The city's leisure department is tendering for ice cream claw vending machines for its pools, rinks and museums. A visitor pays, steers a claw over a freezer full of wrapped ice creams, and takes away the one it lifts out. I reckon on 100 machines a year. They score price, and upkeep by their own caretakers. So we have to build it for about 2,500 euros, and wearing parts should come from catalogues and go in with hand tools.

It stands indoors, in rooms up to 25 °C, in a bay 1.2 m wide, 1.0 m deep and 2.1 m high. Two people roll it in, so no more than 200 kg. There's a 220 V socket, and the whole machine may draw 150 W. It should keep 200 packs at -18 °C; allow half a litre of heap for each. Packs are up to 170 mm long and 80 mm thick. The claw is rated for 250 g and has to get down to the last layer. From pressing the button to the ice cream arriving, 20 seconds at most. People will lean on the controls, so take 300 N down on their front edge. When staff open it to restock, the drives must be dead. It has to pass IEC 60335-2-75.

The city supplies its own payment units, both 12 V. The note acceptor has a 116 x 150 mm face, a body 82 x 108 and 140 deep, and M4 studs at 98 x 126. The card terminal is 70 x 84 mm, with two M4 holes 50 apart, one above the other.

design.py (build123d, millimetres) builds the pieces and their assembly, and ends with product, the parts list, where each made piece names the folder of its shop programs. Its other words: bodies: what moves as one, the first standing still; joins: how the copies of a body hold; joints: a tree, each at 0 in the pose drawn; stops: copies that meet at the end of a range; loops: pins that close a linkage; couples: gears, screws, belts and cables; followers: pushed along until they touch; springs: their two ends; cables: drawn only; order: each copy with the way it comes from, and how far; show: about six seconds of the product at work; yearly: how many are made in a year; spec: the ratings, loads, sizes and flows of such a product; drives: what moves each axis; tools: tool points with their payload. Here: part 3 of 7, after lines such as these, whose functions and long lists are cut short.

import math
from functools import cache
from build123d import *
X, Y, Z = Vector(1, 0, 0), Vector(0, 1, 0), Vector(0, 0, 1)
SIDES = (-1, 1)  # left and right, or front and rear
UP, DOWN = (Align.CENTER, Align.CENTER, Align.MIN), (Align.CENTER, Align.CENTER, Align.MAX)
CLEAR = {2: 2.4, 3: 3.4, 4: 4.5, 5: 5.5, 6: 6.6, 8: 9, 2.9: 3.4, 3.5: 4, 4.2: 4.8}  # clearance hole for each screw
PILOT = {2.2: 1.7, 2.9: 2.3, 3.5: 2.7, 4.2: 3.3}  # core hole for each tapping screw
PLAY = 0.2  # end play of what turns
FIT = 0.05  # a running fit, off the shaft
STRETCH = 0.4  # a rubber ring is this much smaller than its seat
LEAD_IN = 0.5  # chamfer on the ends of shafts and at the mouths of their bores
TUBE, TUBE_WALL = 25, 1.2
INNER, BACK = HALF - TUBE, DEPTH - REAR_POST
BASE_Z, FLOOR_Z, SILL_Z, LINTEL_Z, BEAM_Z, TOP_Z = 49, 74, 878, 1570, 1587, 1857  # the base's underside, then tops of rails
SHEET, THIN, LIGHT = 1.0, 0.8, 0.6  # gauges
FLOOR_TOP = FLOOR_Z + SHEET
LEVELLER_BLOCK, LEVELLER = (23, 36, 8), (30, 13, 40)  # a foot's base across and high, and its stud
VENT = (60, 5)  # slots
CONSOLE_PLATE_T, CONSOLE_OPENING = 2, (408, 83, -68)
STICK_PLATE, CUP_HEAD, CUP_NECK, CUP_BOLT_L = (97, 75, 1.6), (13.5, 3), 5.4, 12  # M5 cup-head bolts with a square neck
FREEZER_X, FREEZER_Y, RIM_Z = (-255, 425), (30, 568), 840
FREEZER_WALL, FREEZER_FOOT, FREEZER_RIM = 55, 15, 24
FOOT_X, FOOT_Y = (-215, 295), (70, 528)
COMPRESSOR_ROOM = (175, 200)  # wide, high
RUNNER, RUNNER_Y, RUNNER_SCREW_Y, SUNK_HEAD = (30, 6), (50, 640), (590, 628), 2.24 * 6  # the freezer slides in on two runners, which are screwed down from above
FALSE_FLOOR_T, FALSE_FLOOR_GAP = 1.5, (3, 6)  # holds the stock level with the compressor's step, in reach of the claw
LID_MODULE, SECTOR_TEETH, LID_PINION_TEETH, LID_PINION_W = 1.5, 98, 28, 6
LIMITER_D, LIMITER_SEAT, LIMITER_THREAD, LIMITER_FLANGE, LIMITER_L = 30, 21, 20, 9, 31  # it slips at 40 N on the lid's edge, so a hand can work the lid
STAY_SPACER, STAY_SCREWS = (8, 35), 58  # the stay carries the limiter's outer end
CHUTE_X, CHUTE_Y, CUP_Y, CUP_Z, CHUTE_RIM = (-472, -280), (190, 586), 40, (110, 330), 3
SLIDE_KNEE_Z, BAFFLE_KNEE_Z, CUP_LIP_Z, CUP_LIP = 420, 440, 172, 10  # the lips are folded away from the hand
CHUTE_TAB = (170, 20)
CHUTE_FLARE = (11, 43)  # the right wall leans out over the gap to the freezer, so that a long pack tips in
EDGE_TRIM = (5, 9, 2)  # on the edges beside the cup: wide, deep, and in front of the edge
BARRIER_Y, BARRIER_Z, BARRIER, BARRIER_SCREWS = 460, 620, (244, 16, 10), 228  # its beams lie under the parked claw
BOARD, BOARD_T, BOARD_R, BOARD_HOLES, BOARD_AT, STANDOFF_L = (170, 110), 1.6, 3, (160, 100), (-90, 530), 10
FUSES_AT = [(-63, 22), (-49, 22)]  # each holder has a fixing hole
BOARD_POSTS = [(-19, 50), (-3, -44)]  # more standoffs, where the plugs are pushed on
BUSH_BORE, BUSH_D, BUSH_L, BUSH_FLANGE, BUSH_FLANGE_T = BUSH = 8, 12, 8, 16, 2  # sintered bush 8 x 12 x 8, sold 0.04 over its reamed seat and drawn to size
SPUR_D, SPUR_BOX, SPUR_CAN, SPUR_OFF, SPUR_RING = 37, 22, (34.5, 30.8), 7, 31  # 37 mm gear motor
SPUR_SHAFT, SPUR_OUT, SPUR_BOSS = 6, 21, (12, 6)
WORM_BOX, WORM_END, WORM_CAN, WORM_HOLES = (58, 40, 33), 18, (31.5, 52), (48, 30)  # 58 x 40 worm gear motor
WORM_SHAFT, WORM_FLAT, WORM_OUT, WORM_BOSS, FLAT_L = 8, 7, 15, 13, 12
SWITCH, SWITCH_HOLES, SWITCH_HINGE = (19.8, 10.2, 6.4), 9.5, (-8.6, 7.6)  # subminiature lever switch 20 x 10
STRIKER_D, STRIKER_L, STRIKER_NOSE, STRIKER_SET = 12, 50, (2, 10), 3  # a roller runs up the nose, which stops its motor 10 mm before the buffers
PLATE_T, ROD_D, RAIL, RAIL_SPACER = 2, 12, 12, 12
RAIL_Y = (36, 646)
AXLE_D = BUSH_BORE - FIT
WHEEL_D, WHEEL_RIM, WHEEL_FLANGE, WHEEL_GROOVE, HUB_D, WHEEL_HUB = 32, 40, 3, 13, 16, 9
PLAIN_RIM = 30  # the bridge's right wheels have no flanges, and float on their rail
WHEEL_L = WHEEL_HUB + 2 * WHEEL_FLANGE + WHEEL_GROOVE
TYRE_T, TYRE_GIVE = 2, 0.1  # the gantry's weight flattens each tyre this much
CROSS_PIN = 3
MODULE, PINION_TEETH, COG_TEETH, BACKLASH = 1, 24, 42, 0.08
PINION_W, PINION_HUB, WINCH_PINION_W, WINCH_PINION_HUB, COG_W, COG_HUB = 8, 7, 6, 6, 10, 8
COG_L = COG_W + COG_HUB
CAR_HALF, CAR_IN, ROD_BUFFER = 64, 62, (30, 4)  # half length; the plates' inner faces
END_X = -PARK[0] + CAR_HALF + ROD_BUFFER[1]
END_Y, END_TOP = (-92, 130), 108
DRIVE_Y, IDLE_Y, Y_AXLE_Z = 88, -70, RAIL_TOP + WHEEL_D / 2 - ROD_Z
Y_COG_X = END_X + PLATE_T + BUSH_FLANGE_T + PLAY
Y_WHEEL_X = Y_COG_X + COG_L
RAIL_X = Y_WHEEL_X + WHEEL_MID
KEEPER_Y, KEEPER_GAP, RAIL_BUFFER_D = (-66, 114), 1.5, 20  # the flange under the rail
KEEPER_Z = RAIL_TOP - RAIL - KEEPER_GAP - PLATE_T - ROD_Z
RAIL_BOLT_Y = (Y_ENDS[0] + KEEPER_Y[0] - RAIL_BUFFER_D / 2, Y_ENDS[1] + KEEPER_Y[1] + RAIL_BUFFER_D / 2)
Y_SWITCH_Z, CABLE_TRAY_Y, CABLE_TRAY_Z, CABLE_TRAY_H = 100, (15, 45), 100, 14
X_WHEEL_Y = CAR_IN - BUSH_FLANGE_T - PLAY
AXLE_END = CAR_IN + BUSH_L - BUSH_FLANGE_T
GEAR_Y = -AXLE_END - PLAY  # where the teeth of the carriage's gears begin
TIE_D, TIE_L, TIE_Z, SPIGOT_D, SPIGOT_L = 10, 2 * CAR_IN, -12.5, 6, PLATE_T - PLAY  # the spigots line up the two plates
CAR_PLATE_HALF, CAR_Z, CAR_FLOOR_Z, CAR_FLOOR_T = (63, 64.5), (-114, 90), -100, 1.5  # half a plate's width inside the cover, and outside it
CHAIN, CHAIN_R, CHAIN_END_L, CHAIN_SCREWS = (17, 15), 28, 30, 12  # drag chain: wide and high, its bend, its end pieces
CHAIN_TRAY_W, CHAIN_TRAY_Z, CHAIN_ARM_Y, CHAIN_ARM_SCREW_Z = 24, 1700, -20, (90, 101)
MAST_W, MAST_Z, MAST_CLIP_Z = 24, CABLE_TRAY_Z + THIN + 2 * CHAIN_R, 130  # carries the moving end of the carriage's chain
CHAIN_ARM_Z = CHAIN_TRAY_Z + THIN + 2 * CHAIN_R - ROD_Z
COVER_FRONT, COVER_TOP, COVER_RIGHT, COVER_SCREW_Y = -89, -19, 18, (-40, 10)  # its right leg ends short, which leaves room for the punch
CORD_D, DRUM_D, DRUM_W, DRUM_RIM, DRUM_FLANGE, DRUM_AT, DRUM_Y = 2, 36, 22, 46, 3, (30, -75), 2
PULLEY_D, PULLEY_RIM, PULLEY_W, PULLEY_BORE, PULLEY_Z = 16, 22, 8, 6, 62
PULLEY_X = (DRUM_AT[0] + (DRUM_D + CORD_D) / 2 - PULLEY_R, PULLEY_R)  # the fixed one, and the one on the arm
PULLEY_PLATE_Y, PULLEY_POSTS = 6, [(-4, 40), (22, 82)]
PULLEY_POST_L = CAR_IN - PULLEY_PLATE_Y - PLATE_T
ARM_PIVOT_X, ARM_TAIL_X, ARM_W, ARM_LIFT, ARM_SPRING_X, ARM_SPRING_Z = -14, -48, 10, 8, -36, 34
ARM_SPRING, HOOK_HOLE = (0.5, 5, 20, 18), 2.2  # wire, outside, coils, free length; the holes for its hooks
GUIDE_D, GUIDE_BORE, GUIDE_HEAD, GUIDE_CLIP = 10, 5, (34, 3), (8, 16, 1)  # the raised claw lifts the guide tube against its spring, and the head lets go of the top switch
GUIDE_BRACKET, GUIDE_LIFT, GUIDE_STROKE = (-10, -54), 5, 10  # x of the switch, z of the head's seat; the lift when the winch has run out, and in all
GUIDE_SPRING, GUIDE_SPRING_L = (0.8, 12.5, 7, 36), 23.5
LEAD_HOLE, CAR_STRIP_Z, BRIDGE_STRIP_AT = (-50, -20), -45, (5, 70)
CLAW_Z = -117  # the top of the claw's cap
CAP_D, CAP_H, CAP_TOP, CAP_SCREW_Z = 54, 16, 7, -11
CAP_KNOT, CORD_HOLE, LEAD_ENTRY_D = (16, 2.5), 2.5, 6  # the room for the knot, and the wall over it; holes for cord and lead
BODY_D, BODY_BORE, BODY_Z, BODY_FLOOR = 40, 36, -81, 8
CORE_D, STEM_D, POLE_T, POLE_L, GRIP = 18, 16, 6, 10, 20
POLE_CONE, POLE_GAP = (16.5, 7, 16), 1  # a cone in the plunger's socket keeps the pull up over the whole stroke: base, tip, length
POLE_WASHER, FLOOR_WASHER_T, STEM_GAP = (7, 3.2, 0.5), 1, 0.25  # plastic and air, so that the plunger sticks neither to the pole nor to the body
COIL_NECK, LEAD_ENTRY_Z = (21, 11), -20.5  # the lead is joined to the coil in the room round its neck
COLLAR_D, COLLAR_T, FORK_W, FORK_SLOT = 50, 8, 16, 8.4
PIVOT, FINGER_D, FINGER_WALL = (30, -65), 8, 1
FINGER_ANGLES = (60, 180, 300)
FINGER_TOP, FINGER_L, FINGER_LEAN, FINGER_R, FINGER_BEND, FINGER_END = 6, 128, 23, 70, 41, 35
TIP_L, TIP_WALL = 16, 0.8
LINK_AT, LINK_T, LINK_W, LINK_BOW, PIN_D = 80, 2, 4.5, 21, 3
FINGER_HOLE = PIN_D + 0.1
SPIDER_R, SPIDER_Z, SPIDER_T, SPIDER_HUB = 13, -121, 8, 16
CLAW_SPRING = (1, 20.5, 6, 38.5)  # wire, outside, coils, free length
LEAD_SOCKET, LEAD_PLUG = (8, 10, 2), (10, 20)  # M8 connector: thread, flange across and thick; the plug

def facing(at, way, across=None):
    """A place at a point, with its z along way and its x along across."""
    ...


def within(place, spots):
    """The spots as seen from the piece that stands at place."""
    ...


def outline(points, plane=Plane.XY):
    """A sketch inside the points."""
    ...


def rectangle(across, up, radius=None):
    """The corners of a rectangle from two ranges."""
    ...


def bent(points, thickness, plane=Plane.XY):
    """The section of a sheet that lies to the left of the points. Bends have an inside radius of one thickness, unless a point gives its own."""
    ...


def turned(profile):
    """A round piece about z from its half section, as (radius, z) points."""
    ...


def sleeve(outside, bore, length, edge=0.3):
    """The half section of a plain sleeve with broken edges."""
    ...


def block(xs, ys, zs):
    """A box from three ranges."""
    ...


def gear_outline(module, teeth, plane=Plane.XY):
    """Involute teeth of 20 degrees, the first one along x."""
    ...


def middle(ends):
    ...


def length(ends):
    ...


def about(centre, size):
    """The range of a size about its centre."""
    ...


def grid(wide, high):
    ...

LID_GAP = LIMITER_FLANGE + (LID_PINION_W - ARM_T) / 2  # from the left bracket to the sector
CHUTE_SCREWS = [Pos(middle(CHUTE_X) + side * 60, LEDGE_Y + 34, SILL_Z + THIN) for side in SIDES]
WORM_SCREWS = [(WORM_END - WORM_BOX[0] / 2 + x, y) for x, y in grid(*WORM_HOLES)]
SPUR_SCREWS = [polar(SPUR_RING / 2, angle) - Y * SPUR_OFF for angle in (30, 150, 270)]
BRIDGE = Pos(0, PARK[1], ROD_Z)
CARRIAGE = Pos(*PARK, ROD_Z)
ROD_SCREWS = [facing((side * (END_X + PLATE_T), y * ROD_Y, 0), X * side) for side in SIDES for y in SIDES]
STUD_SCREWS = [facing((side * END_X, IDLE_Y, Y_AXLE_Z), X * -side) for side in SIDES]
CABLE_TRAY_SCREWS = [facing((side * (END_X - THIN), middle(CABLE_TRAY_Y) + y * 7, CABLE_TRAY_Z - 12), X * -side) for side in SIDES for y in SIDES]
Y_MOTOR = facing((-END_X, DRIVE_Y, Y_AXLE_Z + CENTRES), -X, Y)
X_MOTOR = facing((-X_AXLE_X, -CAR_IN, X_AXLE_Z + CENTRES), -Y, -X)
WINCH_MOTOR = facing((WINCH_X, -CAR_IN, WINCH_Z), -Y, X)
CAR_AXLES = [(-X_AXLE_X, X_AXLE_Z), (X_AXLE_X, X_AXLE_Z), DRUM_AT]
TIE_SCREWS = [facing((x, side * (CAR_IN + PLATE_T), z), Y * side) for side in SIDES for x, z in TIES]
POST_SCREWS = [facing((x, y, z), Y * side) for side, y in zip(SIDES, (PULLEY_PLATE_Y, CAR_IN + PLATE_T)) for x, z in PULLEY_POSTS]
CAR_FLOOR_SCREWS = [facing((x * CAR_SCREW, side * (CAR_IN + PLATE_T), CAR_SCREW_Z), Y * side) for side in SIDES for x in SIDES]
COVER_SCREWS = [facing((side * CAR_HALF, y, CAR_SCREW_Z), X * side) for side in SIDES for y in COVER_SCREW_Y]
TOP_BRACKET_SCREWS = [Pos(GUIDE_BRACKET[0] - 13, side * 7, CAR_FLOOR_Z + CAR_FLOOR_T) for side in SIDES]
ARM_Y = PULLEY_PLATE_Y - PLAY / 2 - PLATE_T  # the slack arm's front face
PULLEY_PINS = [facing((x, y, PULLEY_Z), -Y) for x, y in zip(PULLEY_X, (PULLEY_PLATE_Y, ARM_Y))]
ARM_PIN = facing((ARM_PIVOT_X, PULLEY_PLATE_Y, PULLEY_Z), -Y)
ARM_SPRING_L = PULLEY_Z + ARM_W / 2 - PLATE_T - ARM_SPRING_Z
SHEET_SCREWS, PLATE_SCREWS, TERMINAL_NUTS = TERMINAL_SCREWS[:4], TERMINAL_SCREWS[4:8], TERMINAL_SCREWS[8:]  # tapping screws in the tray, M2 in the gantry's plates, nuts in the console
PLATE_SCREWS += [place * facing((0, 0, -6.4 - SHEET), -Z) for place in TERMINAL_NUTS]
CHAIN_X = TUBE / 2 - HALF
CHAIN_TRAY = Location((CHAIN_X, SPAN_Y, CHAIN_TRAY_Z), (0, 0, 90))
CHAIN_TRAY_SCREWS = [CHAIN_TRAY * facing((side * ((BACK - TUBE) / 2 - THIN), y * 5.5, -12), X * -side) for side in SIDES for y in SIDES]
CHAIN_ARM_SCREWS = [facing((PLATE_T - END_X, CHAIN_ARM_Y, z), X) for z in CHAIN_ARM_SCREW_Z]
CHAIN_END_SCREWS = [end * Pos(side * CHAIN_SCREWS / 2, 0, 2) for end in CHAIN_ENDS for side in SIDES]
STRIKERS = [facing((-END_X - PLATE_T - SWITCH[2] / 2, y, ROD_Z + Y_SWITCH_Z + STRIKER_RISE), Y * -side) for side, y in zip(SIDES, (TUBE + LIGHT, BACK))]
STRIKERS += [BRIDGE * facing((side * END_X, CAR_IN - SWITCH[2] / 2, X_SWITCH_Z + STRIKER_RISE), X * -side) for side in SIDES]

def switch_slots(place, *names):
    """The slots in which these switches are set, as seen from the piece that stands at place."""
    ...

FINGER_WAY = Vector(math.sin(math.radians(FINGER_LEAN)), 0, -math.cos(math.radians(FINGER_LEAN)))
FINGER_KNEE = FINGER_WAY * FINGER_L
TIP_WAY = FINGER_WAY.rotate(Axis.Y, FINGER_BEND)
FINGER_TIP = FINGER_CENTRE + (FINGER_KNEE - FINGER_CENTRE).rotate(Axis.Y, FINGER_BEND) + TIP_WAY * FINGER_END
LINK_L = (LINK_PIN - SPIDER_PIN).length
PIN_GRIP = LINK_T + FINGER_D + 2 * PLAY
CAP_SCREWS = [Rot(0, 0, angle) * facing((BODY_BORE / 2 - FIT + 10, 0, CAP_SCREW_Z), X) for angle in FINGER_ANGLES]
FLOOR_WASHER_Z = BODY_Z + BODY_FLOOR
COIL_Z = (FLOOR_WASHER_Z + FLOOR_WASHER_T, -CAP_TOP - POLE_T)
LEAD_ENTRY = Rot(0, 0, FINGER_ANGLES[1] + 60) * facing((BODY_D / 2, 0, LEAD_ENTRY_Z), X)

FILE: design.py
def make_freezer_runner():
    with BuildPart() as runner:
        extrude(outline(rectangle(about(0, RUNNER[0]), RUNNER_Y, 6)), RUNNER[1])
        with Locations(*[facing((0, y, 0), -Z) for y in FOOT_Y]):
            CounterSinkHole(CLEAR[6] / 2, SUNK_HEAD / 2, counter_sink_angle=90)
        with Locations(*[(0, y) for y in RUNNER_SCREW_Y]):
            Hole(CLEAR[4.2] / 2)
    return runner.part


WELL_X = (FREEZER_X[0] + FREEZER_WALL, FREEZER_X[1] - COMPRESSOR_ROOM[0] - FREEZER_WALL)  # the deep part, beside the step


def make_false_floor():
    """Stands on its two legs, with slots for the cold air."""
    long, half, high = length(WELL_X) - 2 * FALSE_FLOOR_GAP[0], length(FREEZER_Y) / 2 - FREEZER_WALL - FALSE_FLOOR_GAP[1], COMPRESSOR_ROOM[1] - FREEZER_FOOT
    with BuildPart() as floor:
        extrude(bent([(half, 0), (half, high), (-half, high), (-half, 0)], FALSE_FLOOR_T, Plane.YZ), long / 2, both=True)
        with BuildSketch(Plane.XY.offset(high)):
            with GridLocations(VENT[0] + 30, 50, 4, 8):
                SlotOverall(*VENT)
        extrude(amount=-FALSE_FLOOR_T, mode=Mode.SUBTRACT)
    return floor.part


SLIDE = [(CUP_Y - CUP_LIP, CUP_LIP_Z), (CUP_Y, CUP_LIP_Z), (CUP_Y, CUP_Z[0]), (CHUTE_Y[0], CUP_Z[0]), (CHUTE_Y[1], SLIDE_KNEE_Z), (CHUTE_Y[1], SILL_Z), (BACK - 6, SILL_Z)]
BAFFLE = [(TUBE + 3, SILL_Z - 18), (TUBE + 3, SILL_Z), (CHUTE_Y[0], SILL_Z), (CHUTE_Y[0], BAFFLE_KNEE_Z), (CUP_Y, CUP_Z[1]), (CUP_Y - CUP_LIP, CUP_Z[1])]
CHUTE_W = length(CHUTE_X) - 2 * THIN


def make_chute_slide():
    with BuildPart() as slide:
        extrude(bent(SLIDE[::-1], THIN, Plane.YZ), CHUTE_W / 2, both=True)
        with Locations(*within(Pos(middle(CHUTE_X), 0, 0), CHUTE_SCREWS)):
            Hole(PILOT[3.5] / 2, 3)
    return slide.part


def make_chute_baffle():
    with BuildPart() as baffle:
        extrude(bent(BAFFLE[::-1], THIN, Plane.YZ), CHUTE_W / 2, both=True)
    return baffle.part


def make_chute_side():
    front, rear, tab = CUP_Y - CHUTE_RIM, CHUTE_Y[1] + CHUTE_RIM, about(CHUTE_TAB[0] + CHUTE_TAB[1], CHUTE_TAB[1])
    edge = [(front, FLOOR_TOP), (tab[0], FLOOR_TOP), (tab[0], FLOOR_TOP - 3), (tab[1], FLOOR_TOP - 3), (tab[1], FLOOR_TOP), (tab[1] + 15, FLOOR_TOP),
        (tab[1] + 15, CUP_Z[0] + 8, 10),
            (rear, SLIDE_KNEE_Z - 6, 10), (rear, SILL_Z), (BAFFLE[0][0], SILL_Z), (BAFFLE[0][0], SILL_Z - 35, 3), (CHUTE_Y[0] - 12, SILL_Z - 35, 20),
            (CHUTE_Y[0] - 12, BAFFLE_KNEE_Z + 4, 10), (front, CUP_Z[1] + 8, 3)]
    with BuildPart() as side:
        extrude(outline(edge, Plane.YZ), THIN)
        with BuildSketch(Plane.YZ):  # the light barrier looks through here
            with Locations((BARRIER_Y, BARRIER_Z)):
                SlotOverall(BARRIER_SCREWS - 28, 6)
                with GridLocations(BARRIER_SCREWS, 1, 2, 1):
                    Circle(CLEAR[3] / 2)
        extrude(amount=THIN, mode=Mode.SUBTRACT)
    return side.part


def make_flared_chute_side():
    low, ends = SILL_Z - CHUTE_FLARE[1], (CHUTE_Y[0] + 5, FREEZER_Y[1])
    with BuildPart() as side:
        add(make_chute_side())
        add(block((0, THIN), (ends[0] - 1.5, ends[1] + 1.5), (low - 4, SILL_Z)), mode=Mode.SUBTRACT)
        extrude(bent([(THIN, low - 6), (THIN, low), (THIN + CHUTE_FLARE[0], SILL_Z)], THIN, Plane.XZ.offset(-ends[1])), length(ends))
    return side.part


def make_edge_trim():
    """Pushed on over a sheet's edge at the origin."""
    wide, deep, nose = EDGE_TRIM
    with BuildPart() as trim:
        with BuildSketch():
            with Locations((0, deep / 2 - nose)):
                RectangleRounded(wide, deep, 1.9)
            Rectangle(THIN, deep, align=(Align.CENTER, Align.MIN), mode=Mode.SUBTRACT)
        extrude(amount=CUP_Z[1] - CUP_LIP_Z - 2 * CHUTE_RIM)
    return trim.part


def make_main_board():
    with BuildPart() as board:
        with BuildSketch():
            RectangleRounded(*BOARD, BOARD_R)
            with Locations(*grid(*BOARD_HOLES), *BOARD_POSTS):
                Circle(1.6, mode=Mode.SUBTRACT)
            with Locations(*FUSES_AT):
                Circle(1.35, mode=Mode.SUBTRACT)
        extrude(amount=BOARD_T)
    return board.part


# ======================================================================================
# Turned pieces: half sections as (radius, z)
def stepped(bore, *steps):
    """A half section from z = 0 up, out of (diameter, length) steps; the two ends are chamfered."""
    points, z = [], 0
    for diameter, long in steps:
        points += [(diameter / 2, z), (diameter / 2, z + long)]
        z += long
    (first, _), (last, _), edge = points[0], points[-1], 0.4
    return [(bore / 2, 0), (first - edge, 0), (first, edge), *points[1:-1], (last, z - edge), (last - edge, z), (bore / 2, z)]


def tip_circle(module, teeth):
    return module * (teeth + 2)


WHEEL = stepped(BUSH_BORE, (HUB_D, WHEEL_HUB), (WHEEL_RIM, WHEEL_FLANGE), (WHEEL_D - 2 * TYRE_T, WHEEL_GROOVE), (WHEEL_RIM, WHEEL_FLANGE))
PLAIN_WHEEL = stepped(BUSH_BORE, (HUB_D, WHEEL_HUB), (PLAIN_RIM, WHEEL_FLANGE), (WHEEL_D - 2 * TYRE_T, WHEEL_GROOVE), (PLAIN_RIM, WHEEL_FLANGE))
DRUM_HUB = X_WHEEL_Y + DRUM_Y - DRUM_W / 2 - DRUM_FLANGE
DRUM = stepped(BUSH_BORE, (HUB_D, DRUM_HUB), (DRUM_RIM, DRUM_FLANGE), (DRUM_D, DRUM_W), (DRUM_RIM, DRUM_FLANGE))
DRUM_PIN = DRUM_HUB - 8
PULLEY = stepped(PULLEY_BORE, (PULLEY_RIM, 2), (PULLEY_D, PULLEY_W - 4), (PULLEY_RIM, 2))
COG = stepped(BUSH_BORE, (tip_circle(MODULE, COG_TEETH), COG_W), (HUB_D, COG_HUB))
PINION = stepped(SPUR_SHAFT, (tip_circle(MODULE, PINION_TEETH), PINION_W), (HUB_D, PINION_HUB))
WINCH_PINION = stepped(WORM_SHAFT, (tip_circle(MODULE, PINION_TEETH), WINCH_PINION_W), (HUB_D, WINCH_PINION_HUB))
LID_PINION = stepped(LIMITER_SEAT, (tip_circle(LID_MODULE, LID_PINION_TEETH), LID_PINION_W))
JOURNAL_IN, JOURNAL_PRESS = 12, 0.03  # pressed into the limiter's bore
JOURNAL = stepped(0, (WORM_SHAFT + JOURNAL_PRESS, JOURNAL_IN), (BUSH_D, STAY_SPACER[1] - LIMITER_L - BUSH_FLANGE_T - PLAY), (AXLE_D, BUSH_L + 1))
STRIKER = [(0, 0), (STRIKER_D / 2 - 0.4, 0), (STRIKER_D / 2, 0.4), (STRIKER_D / 2, STRIKER_L - STRIKER_NOSE[1]), (STRIKER_NOSE[0] / 2, STRIKER_L), (0, STRIKER_L)]
WHEEL_SPACER = sleeve(BUSH_D, BUSH_BORE + 0.2, COG_L)
RAIL_SPACER_SECTION = sleeve(RAIL, CLEAR[5], RAIL_SPACER)
WHEEL_STUD_L = Y_WHEEL_X + WHEEL_L + PLAY - END_X - PLATE_T
WHEEL_STUD = stepped(0, (AXLE_D, WHEEL_STUD_L), (BUSH_D, 2))
STUD_SPACER = sleeve(BUSH_D, BUSH_BORE + 0.2, Y_WHEEL_X - PLAY - END_X - PLATE_T)
LID_PIN_L = LID_GAP + BUSH_L - BUSH_FLANGE_T + PLAY
LID_PIN = stepped(5, (AXLE_D, LID_PIN_L), (BUSH_FLANGE, 2))
LID_SPACER = sleeve(BUSH_FLANGE, BUSH_BORE + 0.2, LID_GAP - BUSH_FLANGE_T - PLAY)
PULLEY_PIN = stepped(3, (PULLEY_BORE - 2 * FIT, PULLEY_W + PLAY), (9, 1.5))
ARM_PIN_SECTION = stepped(3, (PULLEY_BORE - 2 * FIT, PLATE_T + PLAY), (9, 3))
GUIDE_UNDER = CAR_FLOOR_Z - CAR_FLOOR_T - CLAW_Z
GUIDE_SEAT = GUIDE_BRACKET[1] - CAR_FLOOR_T - GUIDE_SPRING_L - CLAW_Z  # of its spring
GUIDE_CLIPS = (GUIDE_UNDER - GUIDE_STROKE + GUIDE_LIFT, GUIDE_SEAT)  # their upper faces: the lower clip ends the stroke on the carriage's floor
GUIDE_GROOVE, GUIDE_L = (GUIDE_CLIP[0], GUIDE_CLIP[2] + FIT), GUIDE_BRACKET[1] + GUIDE_LIFT - CLAW_Z
GUIDE_TUBE = stepped(GUIDE_BORE, (GUIDE_D - PLAY, GUIDE_CLIPS[0] - GUIDE_GROOVE[1]), GUIDE_GROOVE, (GUIDE_D - PLAY, length(GUIDE_CLIPS) - GUIDE_GROOVE[1]), GUIDE_GROOVE,
    (GUIDE_D - PLAY, GUIDE_L - GUIDE_SEAT), GUIDE_HEAD)
CAP = [(CORD_HOLE / 2, 0), (CAP_D / 2 - 1.5, 0), (CAP_D / 2, -1.5), (CAP_D / 2, 0.5 - CAP_H), (CAP_D / 2 - 0.5, -CAP_H), (BODY_D / 2 + 0.5, -CAP_H),
    (BODY_D / 2 + FIT, 0.45 - CAP_H), (BODY_D / 2 + FIT, -CAP_TOP),
       (CAP_KNOT[0] / 2, -CAP_TOP), (CAP_KNOT[0] / 2, -CAP_KNOT[1]), (CORD_HOLE / 2, -CAP_KNOT[1])]
STEM_HOLE = STEM_D + 2 * STEM_GAP
BODY = [(STEM_HOLE / 2, BODY_Z), (BODY_D / 2 - 1, BODY_Z), (BODY_D / 2, BODY_Z + 1), (BODY_D / 2, -CAP_TOP - 0.4), (BODY_D / 2 - 0.4, -CAP_TOP), (BODY_BORE / 2, -CAP_TOP),
    (BODY_BORE / 2, FLOOR_WASHER_Z), (STEM_HOLE / 2, FLOOR_WASHER_Z)]
POLE = [(0, 0), (POLE_CONE[1] / 2, 0), (POLE_CONE[0] / 2, POLE_CONE[2]), (CORE_D / 2, POLE_CONE[2]),
    *stepped(0, (CORE_D, POLE_CONE[2] + POLE_L), (BODY_BORE - 2 * FIT, POLE_T))[3:]]
PLUNGER_STEM, PLUNGER_CORE = COIL_Z[0] - SPIDER_Z - SPIDER_T / 2, length(COIL_Z) - POLE_L - POLE_GAP - GRIP
PLUNGER = stepped(0, (STEM_D, PLUNGER_STEM), (CORE_D, PLUNGER_CORE))
CLAW_PIN = [(0, 1), (2.5, 1), (2.75, 0.7), (2.75, 0), ((PIN_D - FIT) / 2, 0), ((PIN_D - FIT) / 2, -PIN_GRIP), (1.15, -PIN_GRIP), (1.15, -PIN_GRIP - 0.65),
    ((PIN_D - FIT) / 2, -PIN_GRIP - 0.65),
            ((PIN_D - FIT) / 2, -PIN_GRIP - 1.7), ((PIN_D - FIT) / 2 - 0.3, -PIN_GRIP - 2), (0, -PIN_GRIP - 2)]  # groove for a DIN 6799 2.3 clip
TAPPED = {4: 12, 5: 12, 6: 16}  # depth of blind threads


def led_in(profile):
    """The half section with a chamfer at both mouths of its bore."""
    (radius, low), (_, high) = profile[0], profile[-1]
    return [(radius, low + LEAD_IN), (radius + LEAD_IN, low), *profile[1:-1], (radius + LEAD_IN, high), (radius, high - LEAD_IN)]


def cross_pinned(profile, z):
    with BuildPart() as piece:
        add(turned(led_in(profile)))
        with Locations(facing((0, 0, z), X)):
            Hole(CROSS_PIN / 2)
    return piece.part


def make_wheel():
    return cross_pinned(WHEEL, WHEEL_HUB / 2)


def make_plain_wheel():
    return cross_pinned(PLAIN_WHEEL, WHEEL_HUB / 2)


def make_tyre():
    return turned(sleeve(WHEEL_D + 2 * TYRE_GIVE, WHEEL_D - 2 * (TYRE_T + STRETCH), WHEEL_GROOVE - 2 * PLAY))


def make_drum():
    with BuildPart() as drum:
        add(cross_pinned(DRUM, DRUM_PIN))
        with Locations((DRUM_D / 2 + 1.5, 0, DRUM_HUB + DRUM_W + 1.5 * DRUM_FLANGE)):
            Hole(CORD_HOLE / 2, DRUM_FLANGE)  # the cord is knotted behind this hole
    return drum.part


def make_pulley():
    return turned(PULLEY)


def gear(profile, module, teeth, wide):
    with BuildPart() as wheel:
        add(turned(profile))
        with BuildPart(mode=Mode.SUBTRACT):
            Cylinder(tip_circle(module, teeth), wide, align=UP)
            extrude(gear_outline(module, teeth), wide, mode=Mode.SUBTRACT)
    return wheel.part


def make_cog():
    with BuildPart() as cog:
        add(gear(led_in(COG), MODULE, COG_TEETH, COG_W))
        with Locations(facing((0, 0, COG_W + COG_HUB / 2), X)):
            Hole(CROSS_PIN / 2)
    return cog.part


def pinion(profile, module, teeth, wide):
    """Its set screw lies along x in the middle of the hub."""
    hub, end = profile[-2][0] + 0.4, profile[-1][1]
    with BuildPart() as wheel:
        add(gear(profile, module, teeth, wide))
        with Locations(facing((hub, 0, (wide + end) / 2), X)):
            Hole(1.5, hub)  # tapped M3
    return wheel.part


def make_pinion():
    return pinion(PINION, MODULE, PINION_TEETH, PINION_W)


def make_winch_pinion():
    return pinion(WINCH_PINION, MODULE, PINION_TEETH, WINCH_PINION_W)


def make_lid_pinion():
    """Turns on the limiter's seat, between its two linings."""
    return gear(LID_PINION, LID_MODULE, LID_PINION_TEETH, LID_PINION_W)


def make_limiter_journal():
    return turned(JOURNAL)


def tapped_end(profile, thread):
    with BuildPart() as piece:
        add(turned(profile))
        Hole(thread / 2, TAPPED[thread])
    return piece.part


def make_wheel_stud():
    return tapped_end(WHEEL_STUD, 5)


def make_striker():
    return tapped_end(STRIKER, 4)


def make_plunger():
    (base, tip, long), deep = POLE_CONE, POLE_CONE[2] - POLE_GAP + POLE_WASHER[2]
    with BuildPart() as plunger:
        add(tapped_end(PLUNGER, 4))
        with Locations((0, 0, PLUNGER_STEM + PLUNGER_CORE)):
            Cone((base - (base - tip) * deep / long) / 2, base / 2, deep, align=DOWN, mode=Mode.SUBTRACT)
    return plunger.part


def tapped_rod(diameter, long, thread):
    """Bright bar along z from 0, tapped in both ends."""
    with BuildPart() as rod:
        Cylinder(diameter / 2, long, align=UP)
        with Locations((0, 0, 0), (0, 0, long)):
            Hole(thread / 2, TAPPED[thread])
    return rod.part


def make_bridge_rod():
    return tapped_rod(ROD_D, 2 * END_X, 6)


TIE = stepped(0, (SPIGOT_D - FIT, SPIGOT_L), (TIE_D, TIE_L), (SPIGOT_D - FIT, SPIGOT_L))


def make_tie_rod():
    with BuildPart() as rod:
        add(turned(TIE))
        with Locations((0, 0, 0), (0, 0, TIE[-1][1])):
            Hole(2, TAPPED[4])
    return rod.part


def make_pulley_post():
    return tapped_rod(TIE_D, PULLEY_POST_L, 4)


def axle(ends, pins):
    """Ground bar along z, with holes along x for the pins of its wheels."""
    with BuildPart() as shaft:
        with Locations((0, 0, middle(ends))):
            Cylinder(AXLE_D / 2, length(ends))
        chamfer(shaft.edges().filter_by(GeomType.CIRCLE), LEAD_IN)
        with Locations(*[facing((0, 0, z), X) for z in pins]):
            Hole(CROSS_PIN / 2)
    return shaft.part


COG_PIN = COG_W + COG_HUB / 2
CROSS_SHAFT_PINS = [Y_COG_X + COG_PIN, Y_WHEEL_X + WHEEL_HUB / 2, -Y_WHEEL_X - WHEEL_HUB / 2]
IDLE_AXLE_PINS = [side * (X_WHEEL_Y - WHEEL_HUB / 2) for side in SIDES]
DRIVE_AXLE_PINS = IDLE_AXLE_PINS + [COG_PIN - GEAR_Y]
DRUM_SHAFT_PINS = [X_WHEEL_Y - DRUM_PIN, COG_PIN - GEAR_Y]


def make_cross_shaft():
    return axle(about(0, 2 * (Y_WHEEL_X + WHEEL_L)), CROSS_SHAFT_PINS)


def make_idle_axle():
    return axle((-AXLE_END, AXLE_END), IDLE_AXLE_PINS)


def make_drive_axle():
    return axle((-AXLE_END, COG_L - GEAR_Y), DRIVE_AXLE_PINS)

def make_drum_shaft():
    return axle((-AXLE_END, COG_L - GEAR_Y), DRUM_SHAFT_PINS)


def make_rail():
    with BuildPart() as rail:
        Box(RAIL, length(RAIL_Y), RAIL)
        with Locations(*[(0, y - middle(RAIL_Y)) for y in RAIL_BOLT_Y]):
            Hole(2.5)  # tapped M5
    return rail.part


def rubber_ring(outside, thick):
    with BuildPart() as ring:
        Cylinder(outside / 2, thick, align=UP)
        Hole((ROD_D - STRETCH) / 2)
    return ring.part


def make_rod_buffer():
    return rubber_ring(*ROD_BUFFER)


def make_rail_buffer():
    return rubber_ring(RAIL_BUFFER_D, RAIL_SPACER)


def make_wheel_spacer():
    return turned(WHEEL_SPACER)


def make_stud_spacer():
    return turned(STUD_SPACER)


def make_rail_spacer():
    return turned(RAIL_SPACER_SECTION)


def make_lid_pin():
    return turned(LID_PIN)


def make_lid_spacer():
    return turned(LID_SPACER)


def make_pulley_pin():
    return turned(PULLEY_PIN)


def make_arm_pin():
    return turned(ARM_PIN_SECTION)


def make_guide_tube():
    return turned(GUIDE_TUBE)


def make_guide_spring():
    return coil_spring(GUIDE_SPRING, GUIDE_SPRING_L)


# ======================================================================================
# Bridge and carriage
def end_plate(side):
    """Its flange reaches under the rail; the origin is on its inner face, level with the rods."""
    place = Pos(side * END_X, 0, 0)
    half = (side + 1) // 2
    edge = rectangle(END_Y, (KEEPER_Z + 2 * PLATE_T, END_TOP), 4)
    with BuildPart() as plate:
        extrude(outline(edge, Plane.YZ), side * PLATE_T)
        keeper = [(0, KEEPER_Z + 10), (0, KEEPER_Z), (side * (RAIL_X + RAIL / 2 - END_X), KEEPER_Z)]
        extrude(bent(keeper[::side], PLATE_T, Plane.XZ.offset(-KEEPER_Y[1])), length(KEEPER_Y))
        holes = [(BUSH_D, [facing((side * END_X, DRIVE_Y, Y_AXLE_Z), X)]), (CLEAR[6], ROD_SCREWS[2 * half:2 * half + 2]), (CLEAR[5], [STUD_SCREWS[half]]),
            (PILOT[2.9], CABLE_TRAY_SCREWS[2 * half:2 * half + 2]), (CLEAR[4], within(BRIDGE, [STRIKERS[2 + half]]))]
        if side < 0:
            holes += [(SPUR_BOSS[0] + 0.3, [Y_MOTOR]), (CLEAR[3], [Y_MOTOR * Pos(at) for at in SPUR_SCREWS]), (2, within(BRIDGE, PLATE_SCREWS[:2])),
                (PILOT[2.9], CHAIN_ARM_SCREWS)]
            add(switch_slots(BRIDGE * place, "front", "rear"), mode=Mode.SUBTRACT)
        for diameter, spots in holes:
            with Locations(*within(place, spots)):
                Hole(diameter / 2, 10)
    return plate.part


def make_left_end_plate():
    return end_plate(-1)


def make_right_end_plate():
    return end_plate(1)


def trough(half, sides, screws, chain_screws):
    """A drag chain's tray along x, with a tab at each end."""
    (front, rear), flat = sides, half - 2 * THIN
    with BuildPart() as tray:
        extrude(bent([(front, CABLE_TRAY_H), (front, 0), (rear, 0), (rear, CABLE_TRAY_H)], THIN, Plane.YZ), flat - 2, both=True)
        extrude(bent([(half, -18), (half, THIN), (-half, THIN), (-half, -18)], THIN, Plane.XZ.offset(2 * THIN - rear)), rear - front - 4 * THIN)
        with Locations(*screws):
            Hole(CLEAR[2.9] / 2, 2)
        with Locations(*chain_screws):
            Hole(PILOT[2.9] / 2, 4)
    return tray.part


def make_cable_tray():
    place = Pos(0, 0, CABLE_TRAY_Z)
    return trough(END_X, CABLE_TRAY_Y, within(place, CABLE_TRAY_SCREWS), within(BRIDGE * place, CHAIN_END_SCREWS[4:6]))


def make_chain_tray():
    return trough((BACK - TUBE) / 2, about(0, CHAIN_TRAY_W), within(CHAIN_TRAY, CHAIN_TRAY_SCREWS), within(CHAIN_TRAY, CHAIN_END_SCREWS[:2]))


def make_chain_arm():
    """Reaches from the left end plate over the chain's tray."""
    edge = [(PLATE_T - END_X, CHAIN_ARM_SCREW_Z[0] - 6), (PLATE_T - END_X, CHAIN_ARM_Z), (CHAIN_X - CHAIN[0] / 2, CHAIN_ARM_Z)]
    with BuildPart() as arm:
        extrude(bent(edge, PLATE_T, Plane.XZ.offset(-CHAIN_ARM_Y)), MAST_W / 2, both=True)
        with Locations(*CHAIN_ARM_SCREWS):
            Hole(CLEAR[2.9] / 2, 4)
        with Locations(*within(BRIDGE, CHAIN_END_SCREWS[2:4])):
            Hole(PILOT[2.9] / 2, 6)
    return arm.part


def carriage_plate(side):
    """The origin is on its inner face, level with the rods."""
    place = Pos(0, side * CAR_IN, 0)
    half = (side + 1) // 2
    (narrow, wide), (low, high), step = CAR_PLATE_HALF, CAR_Z, COVER_TOP + 1
    right = [(wide, low, 2), (wide, high, 2), (MAST_W / 2, high, 4), (MAST_W / 2, MAST_Z - 2 * PLATE_T)] if half else [(narrow, low, 2), (narrow, step), (wide, step), (wide, high, 2)]
    edge = right + [(-x, *rest) for x, *rest in right[::-1]]
    holes = [(BUSH_D, [facing((x, side * CAR_IN, z), Y) for x, z in CAR_AXLES]), (SPIGOT_D, TIE_SCREWS[2 * half:2 * half + 2]),
        (CLEAR[2.9], CAR_FLOOR_SCREWS[2 * half:2 * half + 2])]
    if side < 0:
        holes += [(SPUR_BOSS[0] + 0.3, [X_MOTOR]), (CLEAR[3], [X_MOTOR * Pos(at) for at in SPUR_SCREWS]), (WORM_BOSS + 1, [WINCH_MOTOR]),
            (CLEAR[4], [WINCH_MOTOR * Pos(at) for at in WORM_SCREWS])]
    else:
        holes += [(CLEAR[4], POST_SCREWS[2:]), (2, within(CARRIAGE, PLATE_SCREWS[2:4])), (PILOT[2.9], within(CARRIAGE, CHAIN_END_SCREWS[6:]))]
    with BuildPart() as plate:
        extrude(outline(edge, Plane.XZ), -side * PLATE_T)
        if side > 0:
            mast = [(PLATE_T, MAST_Z - 10), (PLATE_T, MAST_Z), (middle(CABLE_TRAY_Y) - CHAIN[0] / 2 - CAR_IN, MAST_Z)]
            extrude(bent(mast, PLATE_T, Plane.YZ), MAST_W / 2, both=True)
            add(switch_slots(CARRIAGE * place, "home", "far"), mode=Mode.SUBTRACT)
        for diameter, spots in holes:
            with Locations(*within(place, spots)):
                Hole(diameter / 2, 10)
    return plate.part


def make_front_plate():
    return carriage_plate(-1)


def make_rear_plate():
    return carriage_plate(1)


def make_carriage_floor():
    half, drop, zone, place = CAR_HALF - THIN, CAR_Z[0] - CAR_FLOOR_Z, 2 * CAR_FLOOR_T, Pos(0, 0, CAR_FLOOR_Z)
    with BuildPart() as floor:
        Box(2 * (half - zone), 2 * (CAR_IN - zone), CAR_FLOOR_T, align=DOWN)
        extrude(bent([(half, drop), (half, 0), (-half, 0), (-half, drop)], CAR_FLOOR_T, Plane.XZ), CAR_IN - zone - 2, both=True)
        extrude(bent([(CAR_IN, drop), (CAR_IN, 0), (-CAR_IN, 0), (-CAR_IN, drop)], CAR_FLOOR_T, Plane.YZ), half - zone - 2, both=True)
        with Locations(*within(place, CAR_FLOOR_SCREWS + COVER_SCREWS + TOP_BRACKET_SCREWS)):
            Hole(PILOT[2.9] / 2, 4)
        Hole(GUIDE_D / 2)
        with Locations(LEAD_HOLE):
            Hole((LEAD_SOCKET[0] + PLAY) / 2)
    return floor.part


def make_carriage_cover():
    with BuildPart() as cover:
        extrude(bent([(-CAR_HALF, CAR_IN - 0.5), (-CAR_HALF, COVER_FRONT), (CAR_HALF, COVER_FRONT), (CAR_HALF, COVER_RIGHT)], THIN, Plane.XY.offset(CAR_Z[0])),
            COVER_TOP - CAR_Z[0])
        with Locations(*COVER_SCREWS):
            Hole(CLEAR[2.9] / 2, 2)
    return cover.part


def make_top_switch_bracket():
    """Its upper flange guides the tube, and seats both the tube's head and its spring."""
    (x, z), foot = GUIDE_BRACKET, CAR_FLOOR_Z + CAR_FLOOR_T
    with BuildPart() as bracket:
        extrude(bent([(GUIDE_D - 1, z), (x, z), (x, foot), (x - 19, foot)], CAR_FLOOR_T, Plane.XZ), 12, both=True)
        Hole(GUIDE_D / 2)
        with Locations(*TOP_BRACKET_SCREWS):
            Hole(CLEAR[2.9] / 2, 2)
        add(switch_slots(CARRIAGE, "top"), mode=Mode.SUBTRACT)
    return bracket.part


ARM_RISE = (PULLEY_X[1] - ARM_PIVOT_X) * math.sin(math.radians(ARM_LIFT))


def make_pulley_plate():
    """Carries both pulleys and the slack switch; its front face lies on y = 0."""
    place, low = Pos(0, PULLEY_PLATE_Y, 0), ARM_SPRING_Z - PLATE_T
    with BuildPart() as plate:
        extrude(outline([(-50, low + 2 * PLATE_T, 2), (4, low + 2 * PLATE_T), (4, low, 2), (14, low, 4), (48, PULLEY_Z - 8, 4), (48, CAR_Z[1], 4), (-50, CAR_Z[1], 4)],
            Plane.XZ), -PLATE_T)
        extrude(bent([(-10, low), (PLATE_T, low), (PLATE_T, low + 8)], PLATE_T, Plane.YZ.offset(ARM_SPRING_X - 8)), 16)
        with Locations(*within(place, POST_SCREWS[:2])):
            Hole(CLEAR[4] / 2, 3)
        with Locations(*within(place, [PULLEY_PINS[0], ARM_PIN])):
            Hole(CLEAR[3] / 2, 3)
        add(switch_slots(CARRIAGE * place, "slack"), mode=Mode.SUBTRACT)
        with Locations((ARM_SPRING_X, -PULLEY_PLATE_Y, low)):
            Hole(HOOK_HOLE / 2, 3)
        extrude(outline(rectangle(about(PULLEY_X[1], 8), (PULLEY_Z - 2.75, PULLEY_Z + 2.75 + ARM_RISE), 1), Plane.XZ), -PLATE_T, mode=Mode.SUBTRACT)  # the arm's two stops
    return plate.part


def make_slack_arm():
    """About its pivot, with its front face on y = 0."""
    tail, nose, top = ARM_TAIL_X - ARM_PIVOT_X, PULLEY_X[1] - ARM_PIVOT_X, ARM_W / 2
    with BuildPart() as arm:
        extrude(outline([(tail, -top - 2), (nose + top + 1, -top - 2, 4), (nose + top + 1, top + 1, 4), (-8, top + 1, 2), (-8, top - 2 * PLATE_T),
            (tail, top - 2 * PLATE_T)], Plane.XZ), -PLATE_T)
        extrude(bent([(PLATE_T, -1), (PLATE_T, top), (-ARM_Y - 3.5, top)], PLATE_T, Plane.YZ.offset(tail)), 22)
        with Locations(facing((0, 0, 0), Y)):
            Hole(PULLEY_BORE / 2)
        with Locations(facing((nose, 0, 0), Y)):
            Hole(CLEAR[3] / 2)
        with Locations((ARM_SPRING_X - ARM_PIVOT_X, -ARM_Y, top)):
            Hole(HOOK_HOLE / 2, 3)
    return arm.part


def coil_spring(sizes, fitted):
    wire, outside, *_ = sizes
    with BuildPart() as spring:
        Cylinder(outside / 2, fitted, align=UP)
        Hole(outside / 2 - wire)
    return spring.part


def make_arm_spring():
    return coil_spring(ARM_SPRING, ARM_SPRING_L)


# ======================================================================================
# Claw
CLAW_SPRING_L = BODY_Z - SPIDER_Z - SPIDER_T / 2


def make_claw_spring():
    return coil_spring(CLAW_SPRING, CLAW_SPRING_L)


def make_claw_cap():
    with BuildPart() as cap:
        add(turned(CAP))
        with Locations(*CAP_SCREWS):
            Hole(2, 10)  # tapped M4
    return cap.part


def make_claw_body():
    with BuildPart() as body:
        add(turned(BODY))
        with Locations(*CAP_SCREWS):
            Hole(2.1, 12)
        with Locations(LEAD_ENTRY):
            Hole(LEAD_ENTRY_D / 2, 4)
    return body.part


def make_pole_piece():
    return turned(POLE)


def make_claw_pin():
    return turned(CLAW_PIN)


def make_collar():
    with BuildPart() as collar:
        with BuildSketch():
            Circle(COLLAR_D / 2)
            with PolarLocations(PIVOT[0] - 3, 3, FINGER_ANGLES[0]):
                RectangleRounded(16, FORK_W, 1.5)
            with PolarLocations(COLLAR_D / 2 + 6, 3, FINGER_ANGLES[0]):
                RectangleRounded(14, FORK_SLOT, 1, mode=Mode.SUBTRACT)
            Circle(BODY_D / 2 + 0.1, mode=Mode.SUBTRACT)
        extrude(amount=COLLAR_T / 2, both=True)
        with Locations(*[Rot(0, 0, angle) * facing((PIVOT[0], 0, 0), Y) for angle in FINGER_ANGLES]):
            Hole(PIN_D / 2, FORK_W / 2)
        with Locations(facing((COLLAR_D / 2, 0, 0), X)):
            Hole(2, 7)  # tapped M4
    return collar.part


def make_spider():
    with BuildPart() as spider:
        with BuildSketch():
            Circle(SPIDER_HUB / 2)
            with PolarLocations((SPIDER_R + 4) / 2, 3, FINGER_ANGLES[0]):
                RectangleRounded(SPIDER_R + 4, FINGER_D, 1)
            Circle(CLEAR[4] / 2, mode=Mode.SUBTRACT)
        extrude(amount=SPIDER_T / 2, both=True)
        with Locations(*[Rot(0, 0, angle) * facing((SPIDER_R, 0, 0), Y) for angle in FINGER_ANGLES]):
            Hole(PIN_D / 2, FINGER_D)
    return spider.part


def make_finger():
    """Bent tube that hangs from its pivot at the origin, x outward."""
    top = FINGER_WAY * -FINGER_TOP
    with BuildPart() as finger:
        with BuildLine():
            Line(top, FINGER_KNEE)
            TangentArc(FINGER_KNEE, FINGER_TIP - TIP_WAY * FINGER_END, tangent=FINGER_WAY)
            Line(FINGER_TIP - TIP_WAY * FINGER_END, FINGER_TIP)
        with BuildSketch(Plane(top, z_dir=FINGER_WAY)):
            Circle(FINGER_D / 2)
            Circle(FINGER_D / 2 - FINGER_WALL, mode=Mode.SUBTRACT)
        sweep()
        with Locations(facing((0, 0, 0), Y), facing(FINGER_WAY * LINK_AT, Y)):
            Hole(FINGER_HOLE / 2, FINGER_D)
    return finger.part


def make_link():
    """A bow from its inner eye at the origin to its outer eye on x."""
    with BuildPart() as link:
        with BuildSketch():
            with BuildLine(mode=Mode.PRIVATE) as bow:
                ThreePointArc((0, 0), (LINK_L / 2, -LINK_BOW), (LINK_L, 0))
            SlotArc(bow.edge(), LINK_W)
            with Locations((0, 0), (LINK_L, 0)):
                Circle(4)
                Circle(PIN_D / 2, mode=Mode.SUBTRACT)
        extrude(amount=LINK_T)
    return link.part


def make_finger_tip():
    return turned([(0, TIP_WALL), (FINGER_D / 2 + TIP_WALL, TIP_WALL, 1.5), (FINGER_D / 2 + TIP_WALL, -TIP_L), (FINGER_D / 2 + 0.02, -TIP_L), (FINGER_D / 2 + 0.02, 0), (0, 0)])


def make_floor_washer():
    with BuildPart() as washer:
        Cylinder((BODY_BORE - 1) / 2, FLOOR_WASHER_T, align=UP)
        Hole((STEM_D + PLAY) / 2)
    return washer.part


def make_claw_coil():
    """The brass tube in its bobbin guides the plunger."""
    return turned(stepped(CORE_D + 2 * FIT, (BODY_BORE - 0.4, length(COIL_Z) - COIL_NECK[1]), COIL_NECK))


# ======================================================================================
# Bought parts, drawn to their outer sizes
HEADS = {  # diameter and height of the head, by standard and thread
    "ISO7380": {3: (5.7, 1.65), 4: (7.6, 2.2), 5: (9.5, 2.75), 6: (10.5, 3.3)},
    "ISO7045": {2: (4, 1.6)},
    "ISO4762": {3: (5.5, 3)},
    "TAPPING": {2.2: (4.2, 1.8), 2.9: (5.5, 2.4), 3.5: (6.6, 2.9), 4.2: (8, 3.5)},
}
NUTS = {2: (4, 1.6), 3: (5.5, 2.4), 4: (7, 3.2), 5: (8, 4.7)}


@cache
def screw(standard, thread, long):
    across, high = HEADS[standard][thread]
    point = 0.8 * thread if standard == "TAPPING" else 0.12 * thread
    crown = {"ISO7380": [(across / 2, 0.15 * high), (0.42 * across, 0.55 * high), (0.2 * across, high)],
        "ISO4762": [(across / 2, 0.9 * high), (0.45 * across, high)]}.get(standard, [(across / 2, 0.5 * high), (0.32 * across, high)])
    with BuildPart() as piece:
        add(turned([(0, -long), (thread * (0.1 if standard == "TAPPING" else 0.38), -long), (thread / 2, point - long), (thread / 2, 0), (across / 2, 0), *crown, (0, high)]))
        with BuildSketch(Plane.XY.offset(high)):
            if standard in ("ISO7380", "ISO4762"):
                RegularPolygon(0.33 * thread, 6, major_radius=False)
            else:
                Rectangle(0.55 * across, 0.13 * across)
                Rectangle(0.13 * across, 0.55 * across)
        extrude(amount=-0.55 * high, mode=Mode.SUBTRACT)
    return piece.part


@cache
def set_screw(thread, long):
    with BuildPart() as piece:
        add(turned([(0, -long), (0.38 * thread, -long), (thread / 2, 0.12 * thread - long), (thread / 2, 0), (0, 0)]))
        with BuildSketch():
            RegularPolygon(thread / 4, 6, major_radius=False)
        extrude(amount=-thread / 2, mode=Mode.SUBTRACT)
    return piece.part


@cache
def nut(thread, flats=None, high=None):
    flats, high = (flats, high) if flats else NUTS[thread]
    with BuildPart() as piece:
        with BuildSketch():
            RegularPolygon(flats / 2, 6, major_radius=False, rotation=30)
            Circle(thread / 2, mode=Mode.SUBTRACT)
        extrude(amount=high)
    return piece.part


def make_freezer_screw():
    """ISO 10642 M6 x 16."""
    with BuildPart() as piece:
        add(turned([(0, -16), (2.3, -16), (3, -15.3), (3, 3 - SUNK_HEAD / 2), (SUNK_HEAD / 2, 0), (0, 0)]))
        with BuildSketch():
            RegularPolygon(2, 6, major_radius=False)
        extrude(amount=-2.2, mode=Mode.SUBTRACT)
    return piece.part


def make_joystick_bolt():
    across, high = CUP_HEAD
    with BuildPart() as bolt:
        with BuildSketch(Plane.XZ):
            with BuildLine():
                Polyline((0, high), (0, -CUP_BOLT_L), (2, -CUP_BOLT_L), (2.5, 0.5 - CUP_BOLT_L), (2.5, 0), (across / 2, 0), (across / 2, 0.4))
                TangentArc((0, high), (across / 2, 0.4), tangent=(1, 0))
            make_face()
        revolve(axis=Axis.Z)
        Box(CUP_NECK, CUP_NECK, CONSOLE_PLATE_T - PLAY, align=DOWN)
    return bolt.part


def make_castor_nut():
    with BuildPart() as piece:
        add(nut(6, 10, 5.2))
        add(turned([(3, 5.2), (4.7, 5.2), (4, 7), (3, 7)]))  # nylon ring
    return piece.part


def make_weld_stud():
    return turned([(0, 0), (2.75, 0), (2.75, 1), (2, 1), (2, 11.6), (1.6, 12), (0, 12)])


def make_levelling_foot():
    across, high, stud = LEVELLER
    with BuildPart() as foot:
        add(turned([(0, 0), (across / 2, 0), (across / 2, 5, 2), (10.8, 5), (8, 7), (4, 7), (4, high + stud - 0.75), (3.25, high + stud), (0, high + stud)]))
        with BuildSketch(Plane.XY.offset(high)):
            RegularPolygon(7, 6, major_radius=False)
        extrude(amount=-6)
    return foot.part


def rubber_pad(across, high):
    return turned([(0, 0), (across / 2, 0), (across / 2 - 1.3, -high), (0, -high)])


@cache
def pin(diameter, long):
    """A dowel or a press-in stud, from z = 0 up."""
    return turned([(0, 0), (diameter / 2, 0), (diameter / 2, long - 0.4), (diameter / 2 - 0.4, long), (0, long)])


@cache
def make_spring_pin():
    with BuildPart() as piece:
        with Locations((0, 0, -HUB_D / 2)):
            add(turned(sleeve(CROSS_PIN, CROSS_PIN - 1.2, HUB_D)))
        with Locations((0, -CROSS_PIN / 2, 0)):
            Box(0.36, CROSS_PIN, HUB_D, mode=Mode.SUBTRACT)
    return piece.part


def e_clip(groove, outside, thick):
    with BuildPart() as clip:
        Cylinder(outside / 2, thick, align=UP)
        Hole(groove / 2)
        extrude(outline([(0, -0.42 * groove), (outside, -0.55 * groove), (outside, 0.55 * groove), (0, 0.42 * groove)]), thick, mode=Mode.SUBTRACT)
    return clip.part


def make_standoff():
    return turned([(1.5, 0), (2.1, 0), (2.1, STANDOFF_L), (1.5, STANDOFF_L)])


def bush(bore, outside, long, flange, thick):
    """Its flange stands on z = 0."""
    return turned([(bore / 2, thick - 0.3), (bore / 2 + 0.3, thick), (flange / 2, thick), (flange / 2, 0), (outside / 2, 0), (outside / 2, thick - long + 0.3),
        (outside / 2 - 0.3, thick - long), (bore / 2 + 0.3, thick - long), (bore / 2, thick - long + 0.3)])


def grommet(hole, bore, panel):
    """Its tapered lip is pushed through the hole."""
    rim, lip = hole / 2 + min(2, hole / 5), hole / 2 + min(1.2, hole / 8)
    return turned([(bore / 2, 2), (rim, 2, 0.8), (rim, 0), (hole / 2, 0), (hole / 2, -panel), (lip, -panel), (hole / 2 - 0.3, -panel - 2), (bore / 2, -panel - 2)])


def make_spur_motor():
    end = -SPUR_BOX - SPUR_CAN[1]
    with BuildPart() as motor:
        with Locations((0, -SPUR_OFF, 0)):
            Cylinder(SPUR_D / 2, SPUR_BOX, align=DOWN)
            Cylinder(SPUR_CAN[0] / 2, -end, align=DOWN)
            Cylinder(5, 2.5 - end, align=DOWN)
            with PolarLocations(SPUR_RING / 2, 6, 30):
                Hole(1.5, 4)  # a screw may go in 3
        Cylinder(SPUR_BOSS[0] / 2, SPUR_BOSS[1], align=UP)
        Hole(SPUR_SHAFT / 2 + 0.03, SPUR_BOSS[1])
        with Locations(*[(side * 11, -SPUR_OFF, end) for side in SIDES]):
            Box(0.5, 3, 4, align=DOWN)  # terminals
    return motor.part


def flatted_shaft(diameter, inside, out, flat):
    """A motor's output shaft, with its flat toward x."""
    with BuildPart() as shaft:
        add(turned([(0, -inside), (diameter / 2, -inside), (diameter / 2, out - 0.4), (diameter / 2 - 0.4, out), (0, out)]))
        add(block((flat - diameter / 2, diameter), about(0, diameter), (out - FLAT_L, out)), mode=Mode.SUBTRACT)
    return shaft.part


def make_spur_motor_shaft():
    return flatted_shaft(SPUR_SHAFT, SPUR_BOSS[1] - 0.1, SPUR_OUT, SPUR_SHAFT - 0.5)


def make_worm_motor():
    back = WORM_END - WORM_BOX[0]
    with BuildPart() as motor:
        extrude(outline(rectangle((back, WORM_END), about(0, WORM_BOX[1]), 3)), -WORM_BOX[2])
        Cylinder(WORM_BOSS / 2, 1, align=UP)
        Hole(WORM_SHAFT / 2 + 0.05, WORM_BOX[2] - 1)
        with Locations(*WORM_SCREWS):
            Hole(2, 6)
        with Locations(facing((back, 0, -WORM_BOX[2] / 2), -X, Y)):
            Cylinder(WORM_CAN[0] / 2, WORM_CAN[1], align=UP)
            Cylinder(6.3, WORM_CAN[1] + 2.4, align=UP)
            with GridLocations(21, 1, 2, 1):
                Box(0.5, 2.8, WORM_CAN[1] + 8, align=UP)  # terminals
    return motor.part


def make_worm_motor_shaft():
    return flatted_shaft(WORM_SHAFT, WORM_BOX[2] - 1.1, WORM_OUT, WORM_FLAT)


LIMITER_SCREW_Z = 4.5


def make_limiter_hub():
    """Stops on the end of the shaft's flat, which carries the torque; its set screw lies along x."""
    seat_end = LIMITER_FLANGE + LID_PINION_W
    with BuildPart() as hub:
        add(turned(stepped(0, (BUSH_D, 0.5), (LIMITER_D, LIMITER_FLANGE - 0.5), (LIMITER_SEAT - FIT, LID_PINION_W), (LIMITER_THREAD, LIMITER_L - seat_end))))
        Hole(WORM_SHAFT / 2)
        add(block((WORM_FLAT - WORM_SHAFT / 2, WORM_SHAFT / 2), about(0, WORM_SHAFT), (0, FLAT_L)))
        with Locations(facing((LIMITER_D / 2, 0, LIMITER_SCREW_Z), X)):
            Hole(2, LIMITER_D / 2)
    return hub.part


def make_limiter_nut():
    """Lining, pressure ring, disc springs and the nut that sets them, as one"""
    with BuildPart() as piece:
        add(turned(stepped(LIMITER_THREAD, (LIMITER_D, 4), (LIMITER_D - 2, 3))))
        with Locations((0, 0, 7)):
            add(nut(LIMITER_THREAD, 27, 6))
    return piece.part


def make_switch():
    top = SWITCH[1] - 2.9
    with BuildPart() as case:
        add(block(about(0, SWITCH[0]), (-2.9, top), (0, SWITCH[2])))
        with GridLocations(SWITCH_HOLES, 1, 2, 1):
            Hole(2.35 / 2)
        with Locations((-2.5, top - 1.4, SWITCH[2] / 2)):
            Box(2.9, 2.8, 2.1, mode=Mode.SUBTRACT)  # the plunger's guide
        with Locations((*SWITCH_HINGE, SWITCH[2] / 2)):
            Cylinder(0.65, 3.8, mode=Mode.SUBTRACT)
        with Locations(*[(x, -6.1, SWITCH[2] / 2) for x in (-8, 0.8, 8)]):
            Box(0.5, 6.4, 3.2)  # terminals
    return case.part


def make_switch_lever():
    """About its hinge, at rest."""
    with BuildPart() as lever:
        Cylinder(0.6, 3.6)
        with Locations(Rot(0, 0, 12.5) * Pos(8, 0, 0)):
            Box(16, 0.3, 3.6)
        with Locations(facing((6.1, 1.25, 0), Y)):
            Cylinder(1, 2.55, align=DOWN)  # plunger
    return lever.part
